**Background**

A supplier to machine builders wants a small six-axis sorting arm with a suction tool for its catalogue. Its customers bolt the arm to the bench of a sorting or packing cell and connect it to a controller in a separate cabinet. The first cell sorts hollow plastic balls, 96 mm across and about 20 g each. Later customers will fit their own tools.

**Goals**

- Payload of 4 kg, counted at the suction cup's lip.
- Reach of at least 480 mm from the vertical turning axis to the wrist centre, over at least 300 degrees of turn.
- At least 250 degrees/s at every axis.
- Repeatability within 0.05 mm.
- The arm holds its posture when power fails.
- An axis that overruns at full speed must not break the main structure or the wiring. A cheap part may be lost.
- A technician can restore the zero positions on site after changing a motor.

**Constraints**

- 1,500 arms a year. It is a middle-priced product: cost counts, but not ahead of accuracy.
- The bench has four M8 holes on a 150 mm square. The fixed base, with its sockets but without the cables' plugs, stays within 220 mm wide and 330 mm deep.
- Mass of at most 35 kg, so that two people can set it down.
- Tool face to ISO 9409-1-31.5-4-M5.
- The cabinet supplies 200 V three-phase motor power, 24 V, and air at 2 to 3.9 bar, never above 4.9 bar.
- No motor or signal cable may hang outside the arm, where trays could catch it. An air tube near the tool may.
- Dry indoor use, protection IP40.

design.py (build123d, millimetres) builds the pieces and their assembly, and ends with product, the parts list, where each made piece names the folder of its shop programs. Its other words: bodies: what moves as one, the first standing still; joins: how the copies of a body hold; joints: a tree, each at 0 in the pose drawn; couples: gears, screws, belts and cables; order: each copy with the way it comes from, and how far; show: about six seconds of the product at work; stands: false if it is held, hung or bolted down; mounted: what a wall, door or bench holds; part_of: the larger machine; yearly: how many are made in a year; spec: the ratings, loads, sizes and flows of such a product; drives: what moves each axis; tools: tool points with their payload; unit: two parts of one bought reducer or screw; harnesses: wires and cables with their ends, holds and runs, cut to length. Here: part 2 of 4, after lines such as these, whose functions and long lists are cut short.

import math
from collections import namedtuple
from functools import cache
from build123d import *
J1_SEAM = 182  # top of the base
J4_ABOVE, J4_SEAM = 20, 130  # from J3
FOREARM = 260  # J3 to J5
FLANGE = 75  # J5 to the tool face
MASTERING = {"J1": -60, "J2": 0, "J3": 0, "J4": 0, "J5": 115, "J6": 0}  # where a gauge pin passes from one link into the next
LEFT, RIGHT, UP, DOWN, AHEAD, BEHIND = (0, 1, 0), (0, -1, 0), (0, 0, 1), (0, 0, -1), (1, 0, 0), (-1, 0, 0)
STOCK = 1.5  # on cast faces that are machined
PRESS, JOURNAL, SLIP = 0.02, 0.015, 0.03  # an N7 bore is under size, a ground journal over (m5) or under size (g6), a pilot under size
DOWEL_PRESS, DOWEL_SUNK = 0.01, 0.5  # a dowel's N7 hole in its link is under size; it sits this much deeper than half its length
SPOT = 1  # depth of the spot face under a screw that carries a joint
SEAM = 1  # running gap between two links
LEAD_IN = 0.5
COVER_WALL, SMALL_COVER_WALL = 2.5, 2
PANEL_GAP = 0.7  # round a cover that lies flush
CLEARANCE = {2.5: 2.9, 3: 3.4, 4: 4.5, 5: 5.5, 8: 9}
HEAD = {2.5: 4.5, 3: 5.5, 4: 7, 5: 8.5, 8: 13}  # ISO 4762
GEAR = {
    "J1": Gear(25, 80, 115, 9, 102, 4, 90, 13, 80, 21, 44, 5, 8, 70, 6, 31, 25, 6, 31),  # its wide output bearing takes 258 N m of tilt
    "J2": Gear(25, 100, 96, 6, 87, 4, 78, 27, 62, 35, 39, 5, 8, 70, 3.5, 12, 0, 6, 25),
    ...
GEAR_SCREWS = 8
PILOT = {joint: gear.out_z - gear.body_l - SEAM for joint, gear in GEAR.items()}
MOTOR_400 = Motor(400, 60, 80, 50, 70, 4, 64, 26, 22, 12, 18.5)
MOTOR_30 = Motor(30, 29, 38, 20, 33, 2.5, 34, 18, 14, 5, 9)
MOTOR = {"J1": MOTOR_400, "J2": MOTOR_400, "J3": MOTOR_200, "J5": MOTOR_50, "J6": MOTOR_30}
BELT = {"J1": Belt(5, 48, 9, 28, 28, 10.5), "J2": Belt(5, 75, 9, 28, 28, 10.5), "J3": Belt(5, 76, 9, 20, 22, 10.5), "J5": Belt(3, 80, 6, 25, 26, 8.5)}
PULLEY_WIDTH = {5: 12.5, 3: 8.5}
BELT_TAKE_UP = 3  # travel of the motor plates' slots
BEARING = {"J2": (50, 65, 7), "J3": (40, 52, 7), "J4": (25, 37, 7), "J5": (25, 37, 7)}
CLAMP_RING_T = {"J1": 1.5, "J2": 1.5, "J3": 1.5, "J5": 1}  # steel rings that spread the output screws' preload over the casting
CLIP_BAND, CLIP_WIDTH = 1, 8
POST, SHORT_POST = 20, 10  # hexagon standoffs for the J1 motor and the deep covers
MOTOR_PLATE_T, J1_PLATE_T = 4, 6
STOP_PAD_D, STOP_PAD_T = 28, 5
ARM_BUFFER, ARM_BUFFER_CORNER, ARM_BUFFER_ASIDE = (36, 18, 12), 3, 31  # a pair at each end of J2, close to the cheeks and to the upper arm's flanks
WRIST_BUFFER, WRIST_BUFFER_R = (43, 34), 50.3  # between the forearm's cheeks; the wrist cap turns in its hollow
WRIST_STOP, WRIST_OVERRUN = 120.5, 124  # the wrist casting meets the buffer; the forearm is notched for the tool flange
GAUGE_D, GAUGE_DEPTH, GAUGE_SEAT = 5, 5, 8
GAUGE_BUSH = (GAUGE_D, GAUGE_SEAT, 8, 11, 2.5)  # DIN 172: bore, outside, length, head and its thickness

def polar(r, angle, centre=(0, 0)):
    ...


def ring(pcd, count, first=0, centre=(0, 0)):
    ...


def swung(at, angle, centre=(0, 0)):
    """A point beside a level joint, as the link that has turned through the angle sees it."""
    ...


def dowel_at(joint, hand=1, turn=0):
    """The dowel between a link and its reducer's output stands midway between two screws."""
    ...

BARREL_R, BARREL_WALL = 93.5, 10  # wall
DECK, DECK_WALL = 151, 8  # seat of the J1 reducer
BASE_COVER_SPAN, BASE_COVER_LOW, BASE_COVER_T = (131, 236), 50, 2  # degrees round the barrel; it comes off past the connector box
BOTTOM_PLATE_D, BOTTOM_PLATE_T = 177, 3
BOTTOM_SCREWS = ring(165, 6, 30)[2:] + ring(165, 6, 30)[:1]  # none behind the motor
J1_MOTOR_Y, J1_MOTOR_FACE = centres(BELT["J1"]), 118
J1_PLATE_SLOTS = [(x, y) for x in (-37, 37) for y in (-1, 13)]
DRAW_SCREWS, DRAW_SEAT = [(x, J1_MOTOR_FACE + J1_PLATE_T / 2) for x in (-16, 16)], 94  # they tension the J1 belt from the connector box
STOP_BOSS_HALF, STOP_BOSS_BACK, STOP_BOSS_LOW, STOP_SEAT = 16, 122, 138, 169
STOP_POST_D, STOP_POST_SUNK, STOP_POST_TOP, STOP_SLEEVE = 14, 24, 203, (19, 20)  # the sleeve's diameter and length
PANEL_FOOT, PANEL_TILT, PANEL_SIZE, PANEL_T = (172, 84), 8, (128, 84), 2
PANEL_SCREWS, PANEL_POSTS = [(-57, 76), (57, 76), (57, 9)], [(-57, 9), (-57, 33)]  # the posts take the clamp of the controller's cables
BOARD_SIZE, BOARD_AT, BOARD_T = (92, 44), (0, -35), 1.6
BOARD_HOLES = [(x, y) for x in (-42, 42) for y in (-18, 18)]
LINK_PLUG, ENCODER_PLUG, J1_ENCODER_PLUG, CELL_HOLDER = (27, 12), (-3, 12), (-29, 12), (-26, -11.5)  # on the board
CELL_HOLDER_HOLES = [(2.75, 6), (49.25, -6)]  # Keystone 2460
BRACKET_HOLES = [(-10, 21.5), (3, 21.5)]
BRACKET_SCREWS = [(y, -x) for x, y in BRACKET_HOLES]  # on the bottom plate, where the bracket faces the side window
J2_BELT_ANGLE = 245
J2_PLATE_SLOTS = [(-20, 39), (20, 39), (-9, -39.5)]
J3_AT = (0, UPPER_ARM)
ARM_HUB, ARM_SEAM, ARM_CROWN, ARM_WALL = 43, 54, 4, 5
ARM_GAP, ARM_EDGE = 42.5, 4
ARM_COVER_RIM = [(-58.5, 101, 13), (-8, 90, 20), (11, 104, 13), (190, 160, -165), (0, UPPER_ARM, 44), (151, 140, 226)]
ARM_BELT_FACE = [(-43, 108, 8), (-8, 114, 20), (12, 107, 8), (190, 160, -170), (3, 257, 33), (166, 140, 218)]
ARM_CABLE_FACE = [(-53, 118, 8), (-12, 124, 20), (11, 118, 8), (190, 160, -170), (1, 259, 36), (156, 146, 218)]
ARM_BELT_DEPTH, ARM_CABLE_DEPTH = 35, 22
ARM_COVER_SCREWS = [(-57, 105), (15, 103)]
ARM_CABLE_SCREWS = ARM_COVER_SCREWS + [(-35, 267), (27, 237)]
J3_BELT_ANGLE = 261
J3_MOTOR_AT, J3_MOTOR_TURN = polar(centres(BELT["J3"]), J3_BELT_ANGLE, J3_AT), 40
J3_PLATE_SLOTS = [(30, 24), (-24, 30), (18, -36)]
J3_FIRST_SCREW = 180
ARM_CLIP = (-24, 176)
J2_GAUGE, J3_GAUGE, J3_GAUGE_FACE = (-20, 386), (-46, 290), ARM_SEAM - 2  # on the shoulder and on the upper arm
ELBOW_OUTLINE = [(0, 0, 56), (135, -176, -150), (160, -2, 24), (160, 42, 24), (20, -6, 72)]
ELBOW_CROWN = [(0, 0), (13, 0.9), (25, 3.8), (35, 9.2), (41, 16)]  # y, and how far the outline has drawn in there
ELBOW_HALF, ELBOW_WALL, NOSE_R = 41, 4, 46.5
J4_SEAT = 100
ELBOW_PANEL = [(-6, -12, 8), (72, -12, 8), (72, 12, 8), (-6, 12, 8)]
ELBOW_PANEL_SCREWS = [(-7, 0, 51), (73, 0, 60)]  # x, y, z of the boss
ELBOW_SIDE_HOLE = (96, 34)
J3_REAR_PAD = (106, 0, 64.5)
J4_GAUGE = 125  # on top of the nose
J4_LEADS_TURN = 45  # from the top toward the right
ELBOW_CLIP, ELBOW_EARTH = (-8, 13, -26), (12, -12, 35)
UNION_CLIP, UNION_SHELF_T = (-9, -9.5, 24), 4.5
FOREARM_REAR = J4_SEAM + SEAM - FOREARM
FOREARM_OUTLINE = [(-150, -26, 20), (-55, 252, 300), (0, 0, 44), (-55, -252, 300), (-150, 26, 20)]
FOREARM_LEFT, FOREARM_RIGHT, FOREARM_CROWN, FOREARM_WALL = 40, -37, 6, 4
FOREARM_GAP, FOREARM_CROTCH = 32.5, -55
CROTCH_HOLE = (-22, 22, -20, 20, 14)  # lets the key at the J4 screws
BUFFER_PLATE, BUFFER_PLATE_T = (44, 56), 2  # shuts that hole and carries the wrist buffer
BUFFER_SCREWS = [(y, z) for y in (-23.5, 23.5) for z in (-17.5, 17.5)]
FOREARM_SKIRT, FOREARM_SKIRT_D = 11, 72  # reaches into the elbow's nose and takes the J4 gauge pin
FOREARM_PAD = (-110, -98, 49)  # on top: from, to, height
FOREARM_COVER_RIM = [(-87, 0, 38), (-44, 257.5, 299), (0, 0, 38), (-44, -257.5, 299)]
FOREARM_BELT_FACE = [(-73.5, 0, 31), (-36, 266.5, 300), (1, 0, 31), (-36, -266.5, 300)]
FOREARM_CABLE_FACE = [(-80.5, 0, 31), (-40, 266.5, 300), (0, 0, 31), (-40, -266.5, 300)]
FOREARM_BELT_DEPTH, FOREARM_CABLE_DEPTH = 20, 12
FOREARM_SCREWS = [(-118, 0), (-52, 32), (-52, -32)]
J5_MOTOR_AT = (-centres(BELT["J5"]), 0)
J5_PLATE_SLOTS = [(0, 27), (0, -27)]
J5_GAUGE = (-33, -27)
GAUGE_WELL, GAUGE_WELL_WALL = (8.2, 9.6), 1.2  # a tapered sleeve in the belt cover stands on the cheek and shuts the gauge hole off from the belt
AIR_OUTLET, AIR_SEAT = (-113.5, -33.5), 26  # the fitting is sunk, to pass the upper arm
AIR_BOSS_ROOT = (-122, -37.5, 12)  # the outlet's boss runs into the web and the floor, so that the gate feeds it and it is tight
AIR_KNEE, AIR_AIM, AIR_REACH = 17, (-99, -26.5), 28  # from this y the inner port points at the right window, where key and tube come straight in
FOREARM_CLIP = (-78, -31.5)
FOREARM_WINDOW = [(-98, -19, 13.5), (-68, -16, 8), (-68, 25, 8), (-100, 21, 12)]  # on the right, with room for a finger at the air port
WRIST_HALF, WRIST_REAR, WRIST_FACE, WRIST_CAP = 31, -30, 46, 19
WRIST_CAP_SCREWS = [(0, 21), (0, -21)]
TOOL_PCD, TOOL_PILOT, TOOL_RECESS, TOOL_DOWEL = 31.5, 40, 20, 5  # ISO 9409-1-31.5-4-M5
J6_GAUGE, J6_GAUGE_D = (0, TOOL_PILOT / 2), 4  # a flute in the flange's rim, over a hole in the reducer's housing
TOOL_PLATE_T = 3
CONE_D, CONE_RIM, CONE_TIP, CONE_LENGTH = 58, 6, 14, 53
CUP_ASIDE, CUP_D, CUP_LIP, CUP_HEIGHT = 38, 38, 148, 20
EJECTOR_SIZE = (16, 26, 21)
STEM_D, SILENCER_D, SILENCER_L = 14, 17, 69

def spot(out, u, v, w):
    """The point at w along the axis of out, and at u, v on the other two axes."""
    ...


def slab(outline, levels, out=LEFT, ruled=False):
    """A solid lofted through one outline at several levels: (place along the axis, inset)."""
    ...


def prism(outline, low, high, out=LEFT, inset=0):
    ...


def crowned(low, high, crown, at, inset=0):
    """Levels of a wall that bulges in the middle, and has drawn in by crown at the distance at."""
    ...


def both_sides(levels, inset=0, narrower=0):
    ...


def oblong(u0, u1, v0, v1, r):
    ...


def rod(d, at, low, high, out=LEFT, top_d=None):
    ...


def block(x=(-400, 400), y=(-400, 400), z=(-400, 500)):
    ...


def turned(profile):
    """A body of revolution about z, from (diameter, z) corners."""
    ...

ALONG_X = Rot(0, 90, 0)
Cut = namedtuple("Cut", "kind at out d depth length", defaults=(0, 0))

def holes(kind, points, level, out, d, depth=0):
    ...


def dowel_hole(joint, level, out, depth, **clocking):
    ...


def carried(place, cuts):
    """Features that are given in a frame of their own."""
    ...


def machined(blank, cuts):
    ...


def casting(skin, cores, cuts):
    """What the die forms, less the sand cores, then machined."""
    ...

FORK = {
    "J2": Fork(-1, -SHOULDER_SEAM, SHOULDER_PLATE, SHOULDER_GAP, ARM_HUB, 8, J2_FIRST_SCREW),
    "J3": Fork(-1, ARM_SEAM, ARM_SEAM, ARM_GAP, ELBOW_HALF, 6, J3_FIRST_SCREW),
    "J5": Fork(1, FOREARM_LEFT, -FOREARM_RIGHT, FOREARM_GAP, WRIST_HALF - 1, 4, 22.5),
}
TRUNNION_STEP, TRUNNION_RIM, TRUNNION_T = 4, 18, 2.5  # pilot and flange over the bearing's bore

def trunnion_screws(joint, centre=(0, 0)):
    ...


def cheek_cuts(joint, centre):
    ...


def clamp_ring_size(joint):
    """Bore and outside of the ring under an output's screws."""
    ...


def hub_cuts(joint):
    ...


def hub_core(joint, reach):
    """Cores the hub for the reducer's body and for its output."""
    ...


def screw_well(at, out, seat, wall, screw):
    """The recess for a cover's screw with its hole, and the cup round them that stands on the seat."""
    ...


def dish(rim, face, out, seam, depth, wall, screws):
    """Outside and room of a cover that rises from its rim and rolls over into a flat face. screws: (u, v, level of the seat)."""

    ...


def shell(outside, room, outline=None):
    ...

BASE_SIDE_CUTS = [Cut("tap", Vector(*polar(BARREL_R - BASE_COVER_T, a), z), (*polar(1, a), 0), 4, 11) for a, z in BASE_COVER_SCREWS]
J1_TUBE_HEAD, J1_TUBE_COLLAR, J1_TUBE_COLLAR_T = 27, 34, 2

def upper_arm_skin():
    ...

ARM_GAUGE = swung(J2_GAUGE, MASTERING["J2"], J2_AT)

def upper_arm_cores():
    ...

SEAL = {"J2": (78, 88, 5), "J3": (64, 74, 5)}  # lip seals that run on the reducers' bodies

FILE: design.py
UPPER_ARM_CUTS = [
    *holes("face", [(-10, 185)], -ARM_SEAM, RIGHT, 260),
    *holes("face", [(-10, 185)], ARM_SEAM, LEFT, 260),
    *hub_cuts("J2"),
    *holes("seat", [(0, 0)], -ARM_HUB, RIGHT, *SEAL["J2"][1:]),
    *cheek_cuts("J3", J3_AT),
    *holes("ream", [ARM_GAUGE], ARM_HUB, LEFT, GAUGE_D, GAUGE_DEPTH),
    *holes("spot", [J3_GAUGE], J3_GAUGE_FACE + SPOT, LEFT, GAUGE_BUSH[3] + 1, SPOT),
    *holes("ream", [J3_GAUGE], J3_GAUGE_FACE, LEFT, GAUGE_SEAT, J3_GAUGE_FACE - ARM_GAP + 1),
    *holes("tap", [(J3_MOTOR_AT[0] + u, J3_MOTOR_AT[1] + v) for u, v in J3_PLATE_SLOTS], -ARM_SEAM, RIGHT, 4, 9),
    *holes("tap", ARM_COVER_SCREWS, -ARM_SEAM, RIGHT, 3, 8),
    *holes("tap", ARM_CABLE_SCREWS, ARM_SEAM, LEFT, 3, 7),
    *holes("tap", [ARM_CLIP], ARM_SEAM, LEFT, 3, 9),
]


def make_upper_arm():
    return casting(upper_arm_skin(), upper_arm_cores(), UPPER_ARM_CUTS)


ARM_BELT_SCREWS = [(*polar(GEAR["J3"].pcd / 2, J3_FIRST_SCREW, J3_AT), -ARM_SEAM - GEAR["J3"].flange_t - SHORT_POST), *[(*at, -ARM_SEAM - POST) for at in ARM_COVER_SCREWS]]


def arm_belt_cover_forms():
    return dish(ARM_COVER_RIM, ARM_BELT_FACE, RIGHT, -ARM_SEAM, ARM_BELT_DEPTH, COVER_WALL, ARM_BELT_SCREWS)


def make_arm_belt_cover():
    return shell(*arm_belt_cover_forms())


def arm_cable_cover_forms():
    return dish(ARM_COVER_RIM, ARM_CABLE_FACE, LEFT, ARM_SEAM, ARM_CABLE_DEPTH, COVER_WALL, [(*at, ARM_SEAM) for at in ARM_CABLE_SCREWS])


def make_arm_cable_cover():
    return shell(*arm_cable_cover_forms())


# ======== Elbow


@cache
def elbow_body(wall=0):
    return slab(ELBOW_OUTLINE, both_sides(ELBOW_CROWN, wall, wall))


def elbow_skin():
    with BuildPart() as skin:
        add(elbow_body())
        nose = [(0, -80), (190, -80), (190, 20), (2 * NOSE_R + 24, 85), (2 * NOSE_R + 2, J4_SEAM + STOCK), (0, J4_SEAM + STOCK)]
        add(Pos(0, 0, J4_ABOVE) * ALONG_X * turned(nose), mode=Mode.INTERSECT)
    return skin.part


ELBOW_GAUGE = swung(J3_GAUGE, MASTERING["J3"] - 90, J3_AT)


def elbow_cores():
    gear, fork = GEAR["J3"], FORK["J3"]
    web = gear.out_z - fork.face
    with BuildPart() as room:
        add(elbow_body(ELBOW_WALL))
        add(block(x=(J4_SEAT - 8, 300)), mode=Mode.SUBTRACT)
        add([rod(82, (0, 0), -50, web + fork.web, top_d=76), rod(83, (0, 0), ELBOW_HALF - 10, 50, top_d=89)], mode=Mode.SUBTRACT)
        add(prism(ELBOW_PANEL, 46, 80, UP, -PANEL_GAP))
        for (x, y, seat), way in zip(ELBOW_PANEL_SCREWS, (-1, 1)):
            add(prism([(x, y, 5), (x + 24 * way, y, 6)], seat - 9, seat + 3, UP), mode=Mode.SUBTRACT)
        for (x, y, shelf), wall, r in ((ELBOW_CLIP, ELBOW_HALF, 4.5), (ELBOW_EARTH, web, 5.5)):
            add(prism([(x, y, r), (x, wall, r + 1.5)], shelf - 6, shelf + SPOT * (wall < 0), UP), mode=Mode.SUBTRACT)
        x, y, shelf = UNION_CLIP
        add(prism([(x, y - 1, 4.2), (x, web, 5.5)], shelf - UNION_SHELF_T, shelf, UP), mode=Mode.SUBTRACT)
        add(rod(11, ELBOW_GAUGE, ELBOW_HALF - 10, ELBOW_HALF, top_d=13), mode=Mode.SUBTRACT)
        add(rod(BEARING["J3"][1] - 3, (0, 0), 20, 56))
        add([rod(59, (0, J4_ABOVE), J4_SEAT - 10, 110, AHEAD), rod(GEAR["J4"].flange_d - 2 * STOCK, (0, J4_ABOVE), J4_SEAT + STOCK, 146, AHEAD)])
        add(rod(11, polar(29.5, 90 + J4_LEADS_TURN, (0, J4_ABOVE)), J4_SEAT - 10, 110, AHEAD))  # lets the J4 motor's leads through
    return [room.part, hub_core("J3", 60)]


ELBOW_CUTS = [
    *hub_cuts("J3"),
    *holes("seat", [(0, 0)], -ELBOW_HALF, RIGHT, *SEAL["J3"][1:]),
    *holes("ream", [ELBOW_GAUGE], ELBOW_HALF, LEFT, GAUGE_D, GAUGE_DEPTH),
    *holes("tap", [ELBOW_SIDE_HOLE], ELBOW_HALF, LEFT, 4, 6),  # for the user's hose clip
    *holes("ream", [(J4_GAUGE, 0)], J4_ABOVE + NOSE_R, UP, GAUGE_D, 10.5),
    *holes("pocket", [J3_REAR_PAD[:2]], J3_REAR_PAD[2] + STOCK, UP, STOP_PAD_D + 1, STOCK),
    *holes("spot", [ELBOW_EARTH[:2]], ELBOW_EARTH[2] + SPOT, UP, 14, SPOT),
    *holes("tap", [ELBOW_EARTH[:2]], ELBOW_EARTH[2], UP, 4, 7.5),
    *holes("face", [(0, J4_ABOVE)], J4_SEAM, AHEAD, 110),
    *holes("seat", [(0, J4_ABOVE)], J4_SEAM, AHEAD, GEAR["J4"].flange_d, J4_SEAM - J4_SEAT),
    *[cut for x, y, seat in ELBOW_PANEL_SCREWS for cut in holes("pocket", [(x, y)], seat + 3, UP, 12, 3) + holes("tap", [(x, y)], seat, UP, 3, 10.5)],
]
ELBOW_DEEP_CUTS = [
    *holes("tap", ring(GEAR["J4"].pcd, GEAR_SCREWS, 22.5, (0, J4_ABOVE)), J4_SEAT, AHEAD, 3, 9.5),
    *holes("tap", [ELBOW_CLIP[:2]], ELBOW_CLIP[2], UP, 3, 7.5),
    *holes("tap", [UNION_CLIP[:2]], UNION_CLIP[2], UP, 3, UNION_SHELF_T + 1.5),
]


def make_elbow():
    return casting(elbow_skin(), elbow_cores(), ELBOW_CUTS + ELBOW_DEEP_CUTS)


def elbow_cover_forms():
    recesses, cups = zip(*[screw_well((x, y), UP, seat, SMALL_COVER_WALL, 3) for x, y, seat in ELBOW_PANEL_SCREWS])
    return elbow_body().cut(*recesses), elbow_body(SMALL_COVER_WALL).cut(*cups), slab(ELBOW_PANEL, [(40, 0.4), (80, -0.3)], UP)


def make_elbow_cover():
    return shell(*elbow_cover_forms())


# ======== Forearm


def forearm_skin():
    with BuildPart() as skin:
        add(slab(FOREARM_OUTLINE, crowned(FOREARM_RIGHT - STOCK, FOREARM_LEFT + STOCK, FOREARM_CROWN, FOREARM_LEFT)))
        neck = [(0, FOREARM_REAR - STOCK), (2 * NOSE_R - 3, FOREARM_REAR - STOCK), (2 * NOSE_R + 40, FOREARM_REAR + 30), (2 * NOSE_R + 40, 60), (0, 60)]
        add(ALONG_X * turned(neck), mode=Mode.INTERSECT)
        rear, front, top = FOREARM_PAD
        add(slab(oblong(rear, front, top - 10, top, 2), [(-10, 0.5), (0, 0), (10, 0.5)], ruled=True))
    return skin.part


FOREARM_WEB, FOREARM_END = FOREARM_REAR + 8, FOREARM_REAR - FOREARM_SKIRT


def forearm_skirt():
    """Cast solid, so that the gate feeds the web through it."""
    return rod(FOREARM_SKIRT_D + 2 * STOCK, (0, 0), FOREARM_END - STOCK, FOREARM_REAR, AHEAD)


def flange_notches(wall=0):
    """Room for the tool flange while the wrist presses its buffer flat."""
    return [Rot(0, way * WRIST_OVERRUN, 0) * rod(TOOL_PILOT + 2 * (SEAM + wall), (0, 0), WRIST_FACE, FLANGE + 15, AHEAD) for way in (-1, 1)]


AIR_BEND = spot(LEFT, *AIR_OUTLET, AIR_KNEE)
AIR_LINE = spot(LEFT, *AIR_AIM, FOREARM_RIGHT) - AIR_BEND
INNER_PORT = Plane(AIR_BEND, Vector(UP).cross(AIR_LINE), AIR_LINE).offset(AIR_REACH).location


def forearm_cores():
    x = J5_MOTOR_AT[0]
    with BuildPart() as room:
        add(slab(FOREARM_OUTLINE, crowned(FOREARM_RIGHT + 5, FOREARM_LEFT - 6, FOREARM_CROWN, FOREARM_LEFT, FOREARM_WALL + 1)))
        add(block(x=(FOREARM_WEB, FOREARM_CROTCH - FOREARM_WALL)), mode=Mode.INTERSECT)
        add(flange_notches(FOREARM_WALL), mode=Mode.SUBTRACT)
        add([prism([(*FOREARM_SCREWS[0], 4.5), (-130, 0, 5)], side * 26, side * 50) for side in (-1, 1)], mode=Mode.SUBTRACT)
        add([prism(oblong(x - 23, x + 22, -21.5, 21.5, 4), 20, 56), prism(FOREARM_WINDOW, -54, -20)])
        add(prism([(*AIR_OUTLET, 8), AIR_BOSS_ROOT], AIR_KNEE - 6, 50), mode=Mode.SUBTRACT)
        add(INNER_PORT * prism([(0, 0, 6), (0, -14, 3)], -AIR_REACH, 0, UP), mode=Mode.SUBTRACT)  # the port's boss, on a rib from the floor
        add(prism(oblong(*CROTCH_HOLE), FOREARM_CROTCH - 8, FOREARM_CROTCH + 5, AHEAD))
    with BuildPart() as gap:
        add(block((FOREARM_CROTCH, 60), (-FOREARM_GAP, FOREARM_GAP), (-65, 65)))
        fillet(gap.edges().filter_by(Axis.Z).group_by(Axis.X)[0], 3)
        add([rod(GEAR["J5"].body_d - 2 * STOCK, (0, 0), 0, 56), rod(BEARING["J5"][0] + 1, (0, 0), -54, 0), *flange_notches()])
    return [room.part, gap.part]


J4_COLLAR, J4_COLLAR_T, J4_COLLAR_PILOT = 27, 2, 22
J4_OUTPUT, J4_FIRST_SCREW = FOREARM_REAR + 2, 60
J4_SCREWS = ring(GEAR["J4"].out_pcd, GEAR["J4"].out_n, J4_FIRST_SCREW)
FOREARM_CUTS = [
    *holes("face", [(-43, 0)], FOREARM_LEFT, LEFT, 200),
    *holes("face", [(-43, 0)], FOREARM_RIGHT, RIGHT, 200),
    *cheek_cuts("J5", (0, 0)),
    *holes("tap", FOREARM_SCREWS + [(J5_MOTOR_AT[0] + u, v) for u, v in J5_PLATE_SLOTS], FOREARM_LEFT, LEFT, 3, 9),
    *holes("tap", FOREARM_SCREWS + [FOREARM_CLIP], FOREARM_RIGHT, RIGHT, 3, 6),
    *holes("spot", [AIR_OUTLET], FOREARM_LEFT, LEFT, 9, FOREARM_LEFT - AIR_SEAT),
    *holes("tap", [AIR_OUTLET], AIR_SEAT, LEFT, 5, 9),
    *holes("ream", [J5_GAUGE], FOREARM_LEFT, LEFT, GAUGE_D, 8.5),
    *holes("face", [(0, 0)], FOREARM_END, BEHIND, 110),
    *holes("spigot", [(0, 0)], FOREARM_END, BEHIND, FOREARM_SKIRT_D, FOREARM_SKIRT),
    *holes("pocket", [(0, 0)], FOREARM_END, BEHIND, GEAR["J4"].body_d + 2, J4_OUTPUT - PILOT["J4"] - FOREARM_END),
    *holes("seat", [(0, 0)], J4_OUTPUT - PILOT["J4"], BEHIND, GEAR["J4"].out_d, PILOT["J4"]),
    *holes("drill", J4_SCREWS, J4_OUTPUT, BEHIND, CLEARANCE[4], 7),
    *holes("spot", J4_SCREWS, FOREARM_WEB, AHEAD, HEAD[4] + 1, SPOT),
    *dowel_hole("J4", J4_OUTPUT, BEHIND, 7, turn=J4_FIRST_SCREW),
    *holes("pocket", [(0, 0)], J4_OUTPUT, BEHIND, J4_COLLAR + 0.5, J4_COLLAR_T + 0.1),
    *holes("seat", [(0, 0)], J4_OUTPUT + J4_COLLAR_T + 0.1, BEHIND, J4_COLLAR_PILOT, 4.5),
    *holes("ream", [(J4_GAUGE - FOREARM, 0)], FOREARM_SKIRT_D / 2, UP, GAUGE_D, 7),
]
FOREARM_DEEP_CUTS = [*holes("tap", BUFFER_SCREWS, FOREARM_CROTCH, AHEAD, 3, FOREARM_WALL + 1.5), *carried(INNER_PORT, holes("tap", [(0, 0)], 0, UP, 5, 5))]
AIR_WAY = carried(INNER_PORT, holes("drill", [(0, 0)], 0, UP, 3, AIR_REACH))


def make_forearm():
    return casting([forearm_skin(), forearm_skirt()], forearm_cores(), FOREARM_CUTS + FOREARM_DEEP_CUTS + AIR_WAY)


def forearm_belt_cover_forms():
    outside, room = dish(FOREARM_COVER_RIM, FOREARM_BELT_FACE, LEFT, FOREARM_LEFT, FOREARM_BELT_DEPTH, SMALL_COVER_WALL, [(*at, FOREARM_LEFT) for at in FOREARM_SCREWS])
    narrow, wide = GAUGE_WELL
    sleeve = rod(narrow + 2 * GAUGE_WELL_WALL, J5_GAUGE, FOREARM_LEFT, 70, top_d=wide + 2 * GAUGE_WELL_WALL)
    return outside.cut(rod(narrow, J5_GAUGE, FOREARM_LEFT - 0.5, 70, top_d=wide)), room.cut(sleeve)


def make_forearm_belt_cover():
    return shell(*forearm_belt_cover_forms())


def forearm_cable_cover_forms():
    return dish(FOREARM_COVER_RIM, FOREARM_CABLE_FACE, RIGHT, FOREARM_RIGHT, FOREARM_CABLE_DEPTH, SMALL_COVER_WALL, [(*at, FOREARM_RIGHT) for at in FOREARM_SCREWS])


def make_forearm_cable_cover():
    return shell(*forearm_cable_cover_forms())


# ======== Wrist


def wrist_body_skin():
    with BuildPart() as skin:
        add(slab(oblong(-50, 70, -WRIST_HALF - 1, WRIST_HALF + 1, 16), both_sides([(0, 0), (10, 0.5), (19, 2), (26, 5), (WRIST_HALF - 1, 8)])))
        nose = [(0, WRIST_REAR - STOCK), (90, WRIST_REAR - STOCK), (90, 20), (2 * WRIST_HALF, WRIST_FACE + STOCK), (0, WRIST_FACE + STOCK)]
        add(ALONG_X * turned(nose), mode=Mode.INTERSECT)
        add([rod(58, (0, 0), 0, side * (WRIST_HALF - 1), top_d=56) for side in (-1, 1)])
    return skin.part


def wrist_body_cores():
    gear, fork = GEAR["J5"], FORK["J5"]
    web = fork.face - gear.out_z
    with BuildPart() as room:
        add(prism(oblong(-21, web - fork.web, -16.5, 16.5, 4), -45, 38, AHEAD))
        add(prism(oblong(-19, 26, -25, 25, 6), -19, web - fork.web - 2))
        add([rod(GEAR["J6"].cap_d - 2 * STOCK, (0, 0), 29, 62, AHEAD), rod(BEARING["J5"][1] - 3, (0, 0), -45, -15)])
    return [room.part, hub_core("J5", 45)]


WRIST_GAUGE = swung(J5_GAUGE, MASTERING["J5"])
WRIST_BODY_CUTS = [
    *hub_cuts("J5"),
    *holes("spot", [WRIST_GAUGE], FORK["J5"].hub, LEFT, GAUGE_D + 1, 2.5),
    *holes("ream", [WRIST_GAUGE], FORK["J5"].hub - 2.5, LEFT, GAUGE_D, GAUGE_DEPTH),
    *holes("face", [(0, 0)], WRIST_FACE, AHEAD, 80),
    *holes("seat", [(0, 0)], WRIST_FACE, AHEAD, GEAR["J6"].cap_d, GEAR["J6"].cap_l + 0.5),
    *holes("tap", ring(GEAR["J6"].pcd, GEAR_SCREWS, 22.5), WRIST_FACE, AHEAD, 3, 7.5),
    *holes("face", [(0, 0)], WRIST_REAR, BEHIND, 90),
    *holes("tap", WRIST_CAP_SCREWS, WRIST_REAR, BEHIND, 3, 7.5),
]


def make_wrist_body():
    return casting(wrist_body_skin(), wrist_body_cores(), WRIST_BODY_CUTS)


def wrist_cap_forms():
    rim, face = oblong(1 - WRIST_HALF, WRIST_HALF - 1, -WRIST_HALF, WRIST_HALF, 14), oblong(-23, 23, -6, 6, 5)
    return dish(rim, face, BEHIND, WRIST_REAR, WRIST_CAP, SMALL_COVER_WALL, [(*at, WRIST_REAR) for at in WRIST_CAP_SCREWS])


def make_wrist_cap():
    return shell(*wrist_cap_forms())


# ======== Sheet pieces


def make_base_cover():
    with BuildPart() as cover:
        with BuildSketch(Plane.XZ.rotated((0, 0, BASE_COVER_SPAN[0]))):
            with Locations((BARREL_R, BASE_COVER_LOW)):
                Rectangle(BASE_COVER_T, J1_SEAM - BASE_COVER_LOW, align=(Align.MAX, Align.MIN))
        revolve(axis=Axis.Z, revolution_arc=BASE_COVER_SPAN[1] - BASE_COVER_SPAN[0])
        fillet(cover.edges().sort_by(SortBy.LENGTH)[:4], BASE_COVER_T)
    return machined(cover.part, [Cut("drill", cut.at + Vector(cut.out) * BASE_COVER_T, cut.out, CLEARANCE[4], 4) for cut in BASE_SIDE_CUTS])


BOARD_POSTS = [(BOARD_AT[0] + x, BOARD_AT[1] + y) for x, y in BOARD_HOLES]
COUNTERSINK = 6.8  # ISO 10642 M3


def make_bottom_plate():
    with BuildPart() as plate:
        with BuildSketch():
            Circle(BOTTOM_PLATE_D / 2)
            with Locations(*BOARD_POSTS, *BRACKET_SCREWS):
                Circle(3 / 2, mode=Mode.SUBTRACT)
        extrude(amount=BOTTOM_PLATE_T)
        with Locations(*[Pos(x, y) * Rot(180, 0, 0) for x, y in BOTTOM_SCREWS]):
            CounterSinkHole(CLEARANCE[3] / 2, COUNTERSINK / 2, counter_sink_angle=90)
    return plate.part


BRACKET_X, BRACKET_Y, BRACKET_HEIGHT, BRACKET_T = (-16, 9), (6.5, 27), 64, 3
BASE_CLIP = (-10, 57)  # x, and height above the plate

def make_cable_bracket():
    (x0, x1), (y0, y1), t = BRACKET_X, BRACKET_Y, BRACKET_T
    with BuildPart() as bracket:
        with BuildSketch(Plane.YZ.offset(x0)) as side:
            Polygon((y0, 0), (y1, 0), (y1, t), (y0 + t, t), (y0 + t, BRACKET_HEIGHT), (y0, BRACKET_HEIGHT), align=None)
            fillet(side.vertices().sort_by_distance((y0 + t, t))[0], t)
            fillet(side.vertices().sort_by_distance((y0, 0))[0], 2 * t)
        extrude(amount=x1 - x0)
        add([rod(3, BASE_CLIP, 0, 10), *[rod(CLEARANCE[3], at, -1, 3, UP) for at in BRACKET_HOLES]], mode=Mode.SUBTRACT)
    return bracket.part


POWER_SOCKET, POWER_CUTOUT, POWER_HOLES = (0, 52), (60, 35), (83, 32)  # size 10 B bulkhead housing, EN 175301-801
POWER_SCREWS = [(POWER_SOCKET[0] + a * POWER_HOLES[0] / 2, POWER_SOCKET[1] + b * POWER_HOLES[1] / 2) for a in (-1, 1) for b in (-1, 1)]
DATA_SOCKET, DATA_THREAD = (-36, 17), 16
AIR_INLET, AIR_THREAD = (0, 17), 12
CLINCH_HOLE = 5.4  # self-clinching nut M4


def make_connector_panel():
    with BuildPart() as panel:
        with BuildSketch():
            RectangleRounded(*PANEL_SIZE, 3, align=(Align.CENTER, Align.MIN))
            with Locations(POWER_SOCKET):
                RectangleRounded(*POWER_CUTOUT, 2, mode=Mode.SUBTRACT)
            for points, d in ((PANEL_SCREWS + PANEL_POSTS, CLEARANCE[4]), (POWER_SCREWS, CLINCH_HOLE), ([DATA_SOCKET], DATA_THREAD + 0.3), ([AIR_INLET], AIR_THREAD + 0.3)):
                with Locations(*points):
                    Circle(d / 2, mode=Mode.SUBTRACT)
        extrude(amount=PANEL_T)
    return panel.part


SLOT_ANGLE = {"J1": 90, "J2": J2_BELT_ANGLE, "J3": J3_BELT_ANGLE, "J5": 0}  # along each belt
PLATE_OUTLINE = {
    "J1": [(-25, -25, 6), (25, -25, 6), (37, -2.5, 6.5), (37, 14, 6.5), (24.5, 24.5, 5.5), (-24.5, 24.5, 5.5), (-37, 14, 6.5), (-37, -2.5, 6.5)],
    "J2": [(-24.5, -25, 5.5), (-9, -40, 6), (24.5, -25, 5.5), (24.5, 40, 5.5), (-24.5, 40, 5.5)],
    "J3": [(-35, 3, 5.5), (-19, -17, 5.5), (-3, -35, 5.5), (18, -36.5, 6), (35, -3, 5.5), (30, 25, 5.5), (3, 35, 5.5), (-24, 31, 5.5)],
    "J5": [(-16, -16, 4.5), (0, -27.5, 5), (16, -16, 4.5), (16, 16, 4.5), (0, 27.5, 5), (-16, 16, 4.5)],
}
MOTOR_TURN = {"J1": 180, "J2": 0, "J3": J3_MOTOR_TURN, "J5": -90}  # of each motor on its plate
PLATE = {"J1": (J1_PLATE_SLOTS, J1_PLATE_T), "J2": (J2_PLATE_SLOTS, MOTOR_PLATE_T), "J3": (J3_PLATE_SLOTS, MOTOR_PLATE_T), "J5": (J5_PLATE_SLOTS, 2.5)}


def motor_plate(joint):
    motor, (slots, thickness) = MOTOR[joint], PLATE[joint]
    with BuildPart() as plate:
        add(prism(PLATE_OUTLINE[joint], 0, thickness, UP))
        with BuildSketch():
            Circle((motor.pilot + 0.3) / 2)
            with Locations(*ring(motor.pcd, 4, 45 + MOTOR_TURN[joint])):
                Circle(CLEARANCE[motor.screw] / 2)
            with Locations(*slots):
                SlotCenterToCenter(BELT_TAKE_UP, CLEARANCE[motor.screw], rotation=SLOT_ANGLE[joint])
        extrude(amount=thickness, mode=Mode.SUBTRACT)
    return plate.part


J1_PLATE_CUTS = holes("tap", [(x, z - J1_MOTOR_FACE) for x, z in DRAW_SCREWS], MOTOR_400.frame / 2, LEFT, 3, 8.5)


def make_base_motor_plate():
    return machined(motor_plate("J1"), J1_PLATE_CUTS)


def make_shoulder_motor_plate():
    return motor_plate("J2")


def make_arm_motor_plate():
    return motor_plate("J3")


def make_wrist_motor_plate():
    return motor_plate("J5")


def clamp_ring(joint):
    gear, (bore, outside) = GEAR[joint], clamp_ring_size(joint)
    with BuildPart() as piece:
        with BuildSketch():
            Circle(outside / 2)
            Circle(bore / 2, mode=Mode.SUBTRACT)
            with PolarLocations(gear.out_pcd / 2, gear.out_n):
                Circle(CLEARANCE[gear.out_screw] / 2, mode=Mode.SUBTRACT)
        extrude(amount=CLAMP_RING_T[joint])
    return piece.part


def make_j1_clamp_ring():
    return clamp_ring("J1")


def make_j2_clamp_ring():
    return clamp_ring("J2")


def make_j3_clamp_ring():
    return clamp_ring("J3")


def make_j5_clamp_ring():
    return clamp_ring("J5")


def make_stop_pad():
    with BuildPart() as pad:
        with BuildSketch():
            Circle(STOP_PAD_D / 2)
        extrude(amount=STOP_PAD_T)
    return pad.part


def make_arm_buffer():
    with BuildPart() as buffer:
        with BuildSketch():
            RectangleRounded(*ARM_BUFFER[:2], ARM_BUFFER_CORNER)
        extrude(amount=ARM_BUFFER[2])
    return buffer.part


def make_buffer_plate():
    with BuildPart() as plate:
        with BuildSketch():
            RectangleRounded(*BUFFER_PLATE, 4)
            with Locations(*[(z, y) for y, z in BUFFER_SCREWS]):
                Circle(CLEARANCE[3] / 2, mode=Mode.SUBTRACT)
        extrude(amount=BUFFER_PLATE_T)
    return plate.part


def make_wrist_buffer():
    """Each flank lies flat against the wrist casting at one end of J5."""
    length, width = WRIST_BUFFER
    axis = -FOREARM_CROTCH - BUFFER_PLATE_T
    with BuildPart() as buffer:
        with BuildSketch(Plane.XZ):
            Rectangle(length, axis, align=(Align.CENTER, Align.MIN))
            with Locations((0, axis)):
                Circle(WRIST_BUFFER_R, mode=Mode.SUBTRACT)
                for way in (-1, 1):
                    Rectangle(2 * (WRIST_HALF + 1), 2 * FLANGE, rotation=way * WRIST_STOP, mode=Mode.SUBTRACT)
        extrude(amount=width / 2, both=True)
    return buffer.part


TOOL_SCREWS, TOOL_PIN = ring(TOOL_PCD, 4, 45), (TOOL_PCD / 2, 0)
EJECTOR_SCREWS = [(CUP_ASIDE, 5), (CUP_ASIDE, -5)]
TOOL_PLATE_OUTLINE = [(0, 0, CONE_D / 2), (CUP_ASIDE + 4, -9, 4), (CUP_ASIDE + 4, 9, 4)]
TOOL_PLATE_HOLES = [([(0, 0)], TOOL_RECESS + 0.3), (TOOL_SCREWS, CLEARANCE[5]), ([TOOL_PIN], TOOL_DOWEL + 0.3), (EJECTOR_SCREWS, CLEARANCE[3])]


def make_tool_plate():
    with BuildPart() as plate:
        add(prism(TOOL_PLATE_OUTLINE, 0, TOOL_PLATE_T, UP))
        for points, d in TOOL_PLATE_HOLES:
            with Locations(*points):
                Hole(d / 2)
    return plate.part


def make_battery_board():
    with BuildPart() as board:
        with BuildSketch():
            Rectangle(*BOARD_SIZE)
            with Locations(*BOARD_HOLES):
                Circle(3.2 / 2, mode=Mode.SUBTRACT)
            with Locations(CELL_HOLDER), Locations(*CELL_HOLDER_HOLES):
                Circle(2.65 / 2, mode=Mode.SUBTRACT)
        extrude(amount=BOARD_T)
    return board.part


# ======== Turned pieces. Each has an outside and a bore, as (diameter, z) corners that run the same way.


def lathe_piece(outside, bore, cuts=()):
    with BuildPart() as piece:
        with BuildSketch(Plane.XZ):
            with BuildLine():
                Polyline(*[(d / 2, z) for d, z in outside + bore[::-1]], close=True)
            make_face()
        revolve(axis=Axis.Z)
    return machined(piece.part, cuts)


def trunnion_profile(joint):
    fork, (inner, _, width) = FORK[joint], BEARING[joint]
    pilot, shoulder = inner + TRUNNION_STEP - SLIP, fork.hub - 0.2 - fork.plate  # the ring slides, 0.3 off this shoulder: the reducer alone locates the hub
    end, journal, flange, bore = shoulder - 0.3 - width, inner - JOURNAL, inner + TRUNNION_RIM, inner - 6
    outside = [(journal - 1, end), (journal, end + 0.5), (journal, shoulder), (pilot - 1, shoulder), (pilot, shoulder + 0.5), (pilot, 0), (flange, 0), (flange, TRUNNION_T)]
    return outside, [(bore + 2, end), (bore, end + 1), (bore, TRUNNION_T - 3), (bore + 6, TRUNNION_T)]


def trunnion_cuts(joint):
    return holes("drill", trunnion_screws(joint), TRUNNION_T, UP, CLEARANCE[3], TRUNNION_T + 0.5)


def make_shoulder_trunnion():
    return lathe_piece(*trunnion_profile("J2"), trunnion_cuts("J2"))


def make_elbow_trunnion():
    return lathe_piece(*trunnion_profile("J3"), trunnion_cuts("J3"))


def make_wrist_trunnion():
    return lathe_piece(*trunnion_profile("J5"), trunnion_cuts("J5"))


# Lines the spinning bore of the J1 reducer; its collar is shut in between the output face (z = 0) and the shoulder
J1_TUBE = (
    [(22, -58), (23, -57.5), (23, 0), (J1_TUBE_COLLAR, 0), (J1_TUBE_COLLAR, J1_TUBE_COLLAR_T), (J1_TUBE_HEAD - SLIP, J1_TUBE_COLLAR_T), (J1_TUBE_HEAD - SLIP, 10)],
    [(21, -58), (20, -57), (20, 5), (25, 10)],
)


def make_base_cable_tube():
    return lathe_piece(*J1_TUBE)


# The J1 stop; z = 0 is its seat on the base. Of mild steel, it bends before a casting breaks
POST_TOP, POST_COLLAR = STOP_POST_TOP - STOP_SEAT, J1_SEAM - STOP_SEAT
STOP_POST = (
    [(STOP_POST_D - 1, POST_TOP), (STOP_POST_D, POST_TOP - 1), (STOP_POST_D, POST_COLLAR), (STOP_POST_D + 3, POST_COLLAR), (STOP_POST_D + 3, 0),
     (STOP_POST_D + PRESS, 0), (STOP_POST_D + PRESS, 1 - STOP_POST_SUNK), (STOP_POST_D - 1, -STOP_POST_SUNK)],
    [(0, POST_TOP), (0, -STOP_POST_SUNK)],
)


def make_stop_post():
    return lathe_piece(*STOP_POST)


# The J4 cartridge; z = 0 is the back of the reducer's flange. Housing, brake, encoder and tube guide centre one another on spigots
J4_FLANGE_T, J4_STACK, J4_BEARING, J4_END, J4_BRAKE, J4_ENCODER = 4, (-22, -8), -38, -40, 12, 9
J4_BRAKE_BACK, J4_BACK, J4_STACK_D, J4_SPIGOT, J4_THROAT = J4_END - J4_BRAKE, J4_END - J4_BRAKE - J4_ENCODER, 50, 33, 26
J4_JOURNAL, J4_RACE, J4_SHOULDER = BEARING["J4"][0] + JOURNAL, BEARING["J4"][1], J4_BEARING + BEARING["J4"][2]  # 6805: shaft m5, housing H7
SNAP_RING, SNAP_GROOVE, J4_STEP = (33.4, 38, 1.2), 1.3, J4_SHOULDER + 2.8  # SB 37: bore, outside, thickness; it holds the bearing on the housing's lip
J4_HOUSING = (
    [(GEAR["J4"].flange_d - SLIP, 0), (GEAR["J4"].flange_d - SLIP, 0.5 - J4_FLANGE_T), (73, -J4_FLANGE_T), (56, -J4_FLANGE_T), (56, J4_END + 0.5), (55, J4_END)],
    [(51, 0), (50.05, -0.5), (50.05, J4_STACK[0]), (47.5, J4_STACK[0]), (47.5, J4_STEP), (J4_RACE + 1, J4_STEP), (J4_RACE, J4_STEP - 0.5),
     (J4_RACE, J4_SHOULDER + SNAP_GROOVE), (SNAP_RING[1], J4_SHOULDER + SNAP_GROOVE), (SNAP_RING[1], J4_SHOULDER), (J4_RACE, J4_SHOULDER),
     (J4_RACE, J4_BEARING), (J4_SPIGOT, J4_BEARING), (J4_SPIGOT, J4_END)],
)
J4_BRAKE_SCREWS, J4_LEADS, J4_LEAD_HOLE = ring(44, 3, 60), -25, 5.5
J4_HOUSING_CUTS = [
    *holes("drill", ring(GEAR["J4"].pcd, GEAR_SCREWS, 22.5), 0, UP, CLEARANCE[3], J4_FLANGE_T + 0.5),
    *holes("tap", J4_BRAKE_SCREWS, J4_END, DOWN, 2.5, 8),
    Cut("drill", Vector(*polar(28, J4_LEADS_TURN), J4_LEADS), (*polar(1, J4_LEADS_TURN), 0), J4_LEAD_HOLE, 5),
]
# The brake disc floats on two flats; the encoder ring and the wave generator's tail have seats of one size.
J4_BRAKE_SEAT, J4_FLATS, J4_TAIL, J4_DISC, J4_RING = 24.5, 22.5, 22, (J4_END - 6, J4_END - 2), (J4_BRAKE_BACK - 6.5, J4_BRAKE_BACK - 1.5)
# The tail slides into the shaft by hand, and two dogs in a cross slot carry the torque. It has end float, so the bearing takes no thrust.
J4_DOG, J4_FLOAT = (6, 3), 0.5  # width and length
J4_NOSE = -GEAR["J4"].cap_l - 1 - J4_FLOAT
J4_SHAFT = (
    [(25, J4_NOSE), (26 - SLIP, J4_NOSE - 0.5), (26 - SLIP, J4_STACK[0]), (28.5, J4_STACK[0]), (28.5, J4_SHOULDER), (J4_JOURNAL, J4_SHOULDER), (J4_JOURNAL, J4_BEARING),
     (J4_BRAKE_SEAT, J4_BEARING - 1), (J4_BRAKE_SEAT, J4_RING[1]), (J4_TAIL - SLIP, J4_RING[1]), (J4_TAIL - SLIP, J4_RING[0]), (J4_TAIL - 1, J4_RING[0] - 0.5)],
    [(J4_TAIL + 1, J4_NOSE), (J4_TAIL, J4_NOSE - 0.5), (J4_TAIL, -15), (GEAR["J4"].bore, -15), (GEAR["J4"].bore, J4_RING[0] - 0.5)],
)
J4_SHAFT_CUTS = [*holes("flats", [(0, 0)], J4_RING[1], DOWN, J4_FLATS, J4_END - 1 - J4_RING[1]), Cut("slot", Vector(0, 0, J4_NOSE), UP, *J4_DOG, 36)]


def make_j4_motor_housing():
    return lathe_piece(*J4_HOUSING, J4_HOUSING_CUTS)


def make_j4_rotor_shaft():
    return lathe_piece(*J4_SHAFT, J4_SHAFT_CUTS)


# A tube keeps the wires 2 off the spinning bore of J4, and is carried at both ends. Its collar is shut in between the output face
# (the collar's z = 0) and the forearm; its tail runs in a bush in the guide. Both have a lip over the tube's edge
J4_TUBE_D, J4_TUBE_WALL, J4_TUBE_L, J4_TUBE_GRIP, J4_LIP = 16, 0.5, 99, 5.5, 14.5
TUBE_BUSH, GUIDE_T = (J4_TUBE_D, 18, 6), 3
TUBE_COLLAR = (
    [(J4_COLLAR_PILOT - 1, 8), (J4_COLLAR_PILOT - SLIP, 7.5), (J4_COLLAR_PILOT - SLIP, J4_COLLAR_T), (J4_COLLAR, J4_COLLAR_T), (J4_COLLAR, 0)],
    [(J4_LIP + 4, 8), (J4_LIP, J4_TUBE_GRIP + 0.5), (J4_LIP, J4_TUBE_GRIP), (J4_TUBE_D - 0.1, J4_TUBE_GRIP), (J4_TUBE_D - 0.1, 0.5), (J4_TUBE_D + 0.5, 0)],
)
GUIDE_FRONT, GUIDE_BACK = J4_BACK + 1.5, J4_BACK - 7.5
GUIDE_FLOOR = GUIDE_FRONT - TUBE_BUSH[2]
TUBE_GUIDE = (
    [(J4_THROAT - 0.6, GUIDE_FRONT), (J4_THROAT - SLIP, GUIDE_FRONT - 0.3), (J4_THROAT - SLIP, J4_BACK), (J4_STACK_D, J4_BACK), (J4_STACK_D, J4_BACK - GUIDE_T),
     (J4_THROAT, J4_BACK - GUIDE_T), (J4_THROAT, GUIDE_BACK + 1), (J4_THROAT - 2, GUIDE_BACK)],
    [(TUBE_BUSH[1] + 1, GUIDE_FRONT), (TUBE_BUSH[1], GUIDE_FRONT - 0.5), (TUBE_BUSH[1], GUIDE_FLOOR), (J4_LIP, GUIDE_FLOOR), (J4_LIP, GUIDE_FLOOR - 0.5),
     (J4_LIP + 1.5, GUIDE_BACK + 0.8), (J4_LIP + 5, GUIDE_BACK)],
)
TUBE_GUIDE_CUTS = holes("drill", J4_BRAKE_SCREWS, J4_BACK, UP, CLEARANCE[2.5], GUIDE_T + 0.5)


def make_elbow_cable_tube():
    return lathe_piece([(J4_TUBE_D, 0), (J4_TUBE_D, J4_TUBE_L)], [(J4_TUBE_D - 2 * J4_TUBE_WALL, 0), (J4_TUBE_D - 2 * J4_TUBE_WALL, J4_TUBE_L)])


def make_tube_collar():
    return lathe_piece(*TUBE_COLLAR)


def make_tube_guide():
    return lathe_piece(*TUBE_GUIDE, TUBE_GUIDE_CUTS)


# z = 0 is the tool face, ISO 9409-1-31.5-4-M5
J6_OUTPUT = WRIST_FACE + GEAR["J6"].flange_t + GEAR["J6"].out_z - FLANGE
TOOL_FLANGE = ([(TOOL_PILOT - 1, 0), (TOOL_PILOT, -0.5), (TOOL_PILOT, J6_OUTPUT - 2)], [(0, 0), (0, J6_OUTPUT - 2)])
TOOL_FLANGE_CUTS = [
    *holes("seat", [(0, 0)], 0, UP, TOOL_RECESS, -J6_OUTPUT - 3),
    *holes("tap", TOOL_SCREWS, 0, UP, 5, 7.3),
    *holes("ream", [TOOL_PIN], 0, UP, TOOL_DOWEL, 5),
    *holes("seat", [(0, 0)], J6_OUTPUT - 2, DOWN, GEAR["J6"].out_d, 2),
    *holes("drill", ring(GEAR["J6"].out_pcd, GEAR["J6"].out_n), J6_OUTPUT, DOWN, CLEARANCE[3], 3.5),
    *holes("ream", [dowel_at("J6")], J6_OUTPUT, DOWN, GEAR["J6"].dowel - DOWEL_PRESS, 3.8),
    *holes("pocket", [J6_GAUGE], 0, UP, J6_GAUGE_D, 6.6),
    *holes("pocket", [J6_GAUGE], J6_OUTPUT - 2, DOWN, J6_GAUGE_D, 6.6),
]


def make_tool_flange():
    return lathe_piece(*TOOL_FLANGE, TOOL_FLANGE_CUTS)


CONE_END, CONE_SEAT = TOOL_PLATE_T + CONE_LENGTH, 19
TOOL_CONE = (
    [(TOOL_RECESS - 1, -3), (TOOL_RECESS - SLIP, -2.5), (TOOL_RECESS - SLIP, TOOL_PLATE_T), (CONE_D, TOOL_PLATE_T), (CONE_D, TOOL_PLATE_T + CONE_RIM), (CONE_TIP, CONE_END)],
    [(0, -3), (0, CONE_END)],
)
TOOL_CONE_CUTS = [
    *holes("drill", TOOL_SCREWS, TOOL_PLATE_T, DOWN, CLEARANCE[5], CONE_SEAT),
    *holes("ream", [TOOL_PIN], TOOL_PLATE_T, DOWN, TOOL_DOWEL + 0.05, 5),
    *holes("pocket", TOOL_SCREWS, CONE_END - 7, UP, 10, CONE_END - 7 - CONE_SEAT),
    *holes("pocket", ring(TOOL_PCD + 8, 4, 45), CONE_SEAT + 20, UP, 10, 15),  # takes off each well's thin lip
]


def make_tool_cone():
    return lathe_piece(*TOOL_CONE, TOOL_CONE_CUTS)


STEM_TOP, STEM_END, STEM_STUD = TOOL_PLATE_T + EJECTOR_SIZE[2], CUP_LIP - CUP_HEIGHT - FLANGE, 10
CUP_STEM = (
    [(6.4, STEM_TOP - STEM_STUD), (8, STEM_TOP - STEM_STUD + 0.8), (8, STEM_TOP - 2), (6.4, STEM_TOP - 2), (6.4, STEM_TOP), (STEM_D, STEM_TOP), (STEM_D, STEM_END)],
    [(3, STEM_TOP - STEM_STUD), (3, STEM_END)],
)
CUP_STEM_CUTS = holes("tap", [(0, 0)], STEM_END, UP, 8, 10)


def make_cup_stem():
    return lathe_piece(*CUP_STEM, CUP_STEM_CUTS)


# ======== Bought pieces


def sleeve(bore, outer, low, high):
    return turned([(bore, low), (outer, low), (outer, high), (bore, high)])


def hexagon(flats, low, high):
    return Solid.extrude(Face(Wire.make_polygon([(x, y, low) for x, y in ring(flats / math.cos(math.pi / 6), 6)])), (0, 0, high - low))


def solid(*parts, less=()):
    with BuildPart() as piece:
        add(list(parts))
        if less:
            add(list(less), mode=Mode.SUBTRACT)
    return piece.part


def make_cap_screw(d, length):
    head = HEAD[d]
    return solid(turned([(0, -length), (0.8 * d, -length), (d, 0.1 * d - length), (d, 0), (head, 0), (head, 0.9 * d), (0.9 * head, d), (0, d)]), less=[hexagon(0.8 * d, 0.45 * d, d)])


def make_button_screw(d, length):
    side = [(0, -length), (0.8 * d, -length), (d, 0.1 * d - length), (d, 0), (1.9 * d, 0), (1.9 * d, 0.1 * d), (1.5 * d, 0.35 * d), (0.8 * d, 0.55 * d), (0, 0.55 * d)]
    return solid(turned(side), less=[hexagon(0.62 * d, 0.2 * d, d)])


def make_countersunk_screw(d, length):
    return solid(turned([(0, -length), (d, -length), (d, -0.62 * d), (2.24 * d, 0), (0, 0)]), less=[hexagon(0.65 * d, -0.4 * d, 0)])


def make_standoff(d, length, stud):
    return solid(hexagon(HEAD[d], 0, length), rod(d, (0, 0), -stud, 0, UP), less=[rod(d, (0, 0), length - min(9, length - 1), length, UP)])


def make_set_screw(d, length):
    return solid(turned([(0, -length), (0.8 * d, -length), (d, 0.1 * d - length), (d, 0), (0, 0)]), less=[hexagon(d / 2, -2, 0)])


def make_dowel(d):
    return solid(turned([(0, 0), (0.8 * d, 0), (d, 0.1 * d), (d, 1.9 * d), (0.8 * d, 2 * d), (0, 2 * d)]))


def make_bearing_ring(joint, outer):
    bore, outside, width = BEARING[joint]
    return solid(sleeve(bore + 4, outside, 0, width) if outer else sleeve(bore, bore + 3.8, 0, width))


def make_lip_seal(joint):
    bore, outer, width = SEAL[joint]
    return solid(turned([(outer + 0.3, 0), (outer + 0.3, width), (bore + 2, width), (bore - 0.6, 1.5), (bore + 2, 1), (bore + 4, width - 1.2), (outer - 2.4, width - 1.2), (outer - 2.4, 0)]))


LEAD_BUSH = (4, J4_LEAD_HOLE, 6, 9.5, 0.75)  # keeps the J4 motor's leads off the housing's edge


def make_bush(bore, outer, length, flange, thickness, over=-SLIP):
    body, end = outer + over, thickness - length
    return solid(turned([(bore, end), (body, end), (body, 0), (flange, 0), (flange, thickness), (bore + 1, thickness), (bore, thickness - 0.5)]))


def make_end_cap(d, width):
    return solid(turned([(0, 0), (d + 0.7, 0), (d + 0.7, -width), (d - 3, -width), (d - 3, -1.5), (0, -1.5)]))


def clip_loop(d):
    """Where the bundle lies, from the clip's screw."""
    return d / 2 + 4.5, 0, d / 2 + CLIP_BAND


def make_clip(d):
    x, _, z = clip_loop(d)
    half = CLIP_WIDTH / 2
    return solid(rod(d + 2 * CLIP_BAND, (x, z), -half, half), block((-4, x), (-half, half), (0, 2 * CLIP_BAND)), less=[rod(d, (x, z), -half, half), rod(CLEARANCE[3], (0, 0), 0, 3, UP)])


END_SCREW = {12: (5, 10), 6: (3, 6)}  # by shaft
END_WASHER = {5: (5.3, 15, 1), 3: (3.2, 9, 0.8)}  # ISO 7093, by screw
HUB_PROUD = 0.5  # of the shaft's end, so that the washer clamps the pulley


def make_end_washer(screw):
    bore, outer, thickness = END_WASHER[screw]
    return solid(sleeve(bore, outer, 0, thickness))


def keyed_shaft(d, low, high, play=0):
    return rod(d + play, (0, 0), low, high, UP).fuse(block((0, d / 2 + d / 8 + play), (-d / 6 - play / 2, d / 6 + play / 2), (low, high)))


def shaft_end(d, shoulder, end, start):
    """A collar from start to the shoulder, then the keyed seat of a pulley, tapped for its end screw."""
    screw, length = END_SCREW[d]
    seat = keyed_shaft(d, min(shoulder, end), max(shoulder, end))
    return rod(d + 2, (0, 0), start, shoulder, UP).fuse(seat).cut(rod(screw, (0, 0), end, end - math.copysign(length + 1, end), UP))


def gear_levels(gear):
    """Back of the cap, the toothed zone, the back of the output bearing, and the pitch diameter."""
    back = -gear.flange_t - gear.cap_l
    return back, (back + 6, back + 6 + gear.size / 3), gear.body_l - 2 * gear.out_screw + 1.5, gear.size * 2.54


def make_reducer_housing(joint):
    """Circular spline, input cap and the outer ring of the crossed roller bearing."""
    gear = GEAR[joint]
    back, (low, high), web, pitch = gear_levels(gear)
    shaft, race, middle = gear.shaft + 4.2, gear.out_d + 0.1, (web + gear.body_l) / 2
    cap, flange, body = gear.cap_d - SLIP, gear.flange_d - SLIP, gear.body_d - SLIP
    outside = [(cap - 1, back), (cap, back + 0.5), (cap, -gear.flange_t), (flange, -gear.flange_t), (flange, 0), (body, 0), (body, gear.body_l - 1), (body - 1, gear.body_l)]
    inside = [(race, gear.body_l), (race, middle + 2), (race + 4, middle), (race, middle - 2), (race, web - 1), (pitch + 3, web - 1), (pitch + 3, high), (pitch + 0.1, high), (pitch + 0.1, low - 1), (shaft, low - 1), (shaft, back)]
    less = [rod(CLEARANCE[gear.screw], at, -gear.flange_t, 0, UP) for at in ring(gear.pcd, GEAR_SCREWS, gear_first(joint))]
    if joint == "J6":
        less += [rod(MOTOR_30.pilot, (0, 0), back, back + 2.5, UP), *[rod(MOTOR_30.screw, at, back, back + 5, UP) for at in ring(MOTOR_30.pcd, 4, 45)]]
        less.append(rod(J6_GAUGE_D, J6_GAUGE, gear.body_l - 3, gear.body_l, UP))
    return solid(turned(outside + inside), less=less)


def gear_first(joint):
    return FORK[joint].side * FORK[joint].first if joint in FORK else 22.5


def make_flexspline(joint):
    """The thin toothed cup on the inner ring of the output bearing. The link's dowel slides into its face by hand."""
    gear = GEAR[joint]
    _, (low, _), web, pitch = gear_levels(gear)
    race, middle, bore = gear.out_d - SLIP, (web + gear.body_l) / 2, gear.shaft + 0.2 if gear.bore else 0
    cup = min(pitch, race - 1)
    side = [(bore, gear.out_z), (race - 1, gear.out_z), (race, gear.out_z - 0.5), (race, middle + 2), (race + 4, middle), (race, middle - 2), (race, web), (cup, web), (pitch, web - 3), (pitch, low), (pitch - 1.2, low), (pitch - 1.2, web - 3), (cup - 2, web), (bore, web)]
    hole, floor = gear.dowel + SLIP, -gear.dowel - DOWEL_SUNK
    dowel = Pos(*dowel_at(joint), gear.out_z) * turned([(0, 0), (hole + 2 * LEAD_IN, 0), (hole, -LEAD_IN), (hole, floor), (0, floor)])
    return solid(turned(side), less=[dowel, *[rod(gear.out_screw, at, gear.out_z, gear.out_z - 2 * gear.out_screw, UP) for at in ring(gear.out_pcd, gear.out_n)]])


J1_PULLEY = J1_MOTOR_FACE + BELT["J1"].start - DECK - GEAR["J1"].flange_t


def make_wave_generator(joint):
    gear = GEAR[joint]
    back, (low, high), web, pitch = gear_levels(gear)
    cam = rod(pitch - 1.3, (0, 0), low + 0.5, high, UP)
    if gear.bore:
        end, collar = (J1_PULLEY, J1_PULLEY + PULLEY_WIDTH[5]) if joint == "J1" else (back - 11, back - 1)
        if joint == "J1":
            tail = rod(gear.shaft + PRESS, (0, 0), end, collar, UP)
        else:
            d, half = J4_TAIL - SLIP, (J4_DOG[0] - SLIP) / 2
            dogs = rod(gear.shaft + 4, (0, 0), collar - J4_DOG[1], collar, UP) & block(y=(-half, half))
            tail = turned([(0, end), (d - 1, end), (d, end + 0.5), (d, collar), (0, collar)]).fuse(dogs.chamfer(0.3, None, dogs.edges().filter_by(Axis.X).group_by(Axis.Z)[0]))
        return solid(cam, tail, rod(gear.shaft, (0, 0), collar, gear.out_z - 1, UP), rod(gear.shaft + 4, (0, 0), collar, low + 1, UP), less=[rod(gear.bore, (0, 0), -60, 60, UP)])
    if joint == "J6":
        return solid(cam, rod(gear.shaft + 4, (0, 0), back + 3, web - 0.1, UP), less=[keyed_shaft(gear.shaft, back, high, SLIP)])
    screw, length = END_SCREW[gear.shaft]
    reach = MOTOR[joint].reach
    return solid(cam, rod(gear.shaft + 4, (0, 0), back, low + 1, UP), shaft_end(gear.shaft, -BELT[joint].start, -reach, back), less=[rod(screw, (0, 0), -reach, length + 1 - reach, UP)])


def motor_case(motor, low, high):
    half = motor.frame / 2
    return rod(motor.corners, (0, 0), low, high, UP) & block((-half, half), (-half, half))


def make_motor_stator(motor):
    case = motor_case(motor, -motor.stator, 0)
    inside = turned([(0, -motor.stator), (motor.frame / 2 + 1, -motor.stator), (motor.frame / 2 + 1, -7), (motor.shaft + 2.1, -7), (motor.shaft + 2.1, 3), (0, 3)])
    screws = ring(motor.pcd, 4, 45)
    if motor is MOTOR_30:  # screwed from behind, through its flange
        case = motor_case(motor, -4, 0).fuse(rod(motor.frame - 1.5, (0, 0), -motor.stator, -4, UP))
    bores = [rod(CLEARANCE[motor.screw] if motor is MOTOR_30 else motor.screw, at, -9, 0, UP) for at in screws]
    return solid(case, rod(motor.pilot - SLIP, (0, 0), 0, 2, UP), less=[inside, *bores])


def make_motor_brake(motor):
    low, high = -motor.stator - motor.brake, -motor.stator
    case = rod(motor.frame - 1.5, (0, 0), low, high, UP) if motor is MOTOR_30 else motor_case(motor, low, high)
    return solid(case, less=[rod(0.7 * motor.frame + 1, (0, 0), high - 5, high, UP), rod(motor.shaft + 0.1, (0, 0), low, high, UP)])


MOTOR_SOCKET, ENCODER_SOCKET = "Micro-Fit 2x3", "JST GH 6"
SOCKET = {MOTOR_SOCKET: (10.2, 7.2, 6), ENCODER_SOCKET: (9.1, 4.5, 3)}
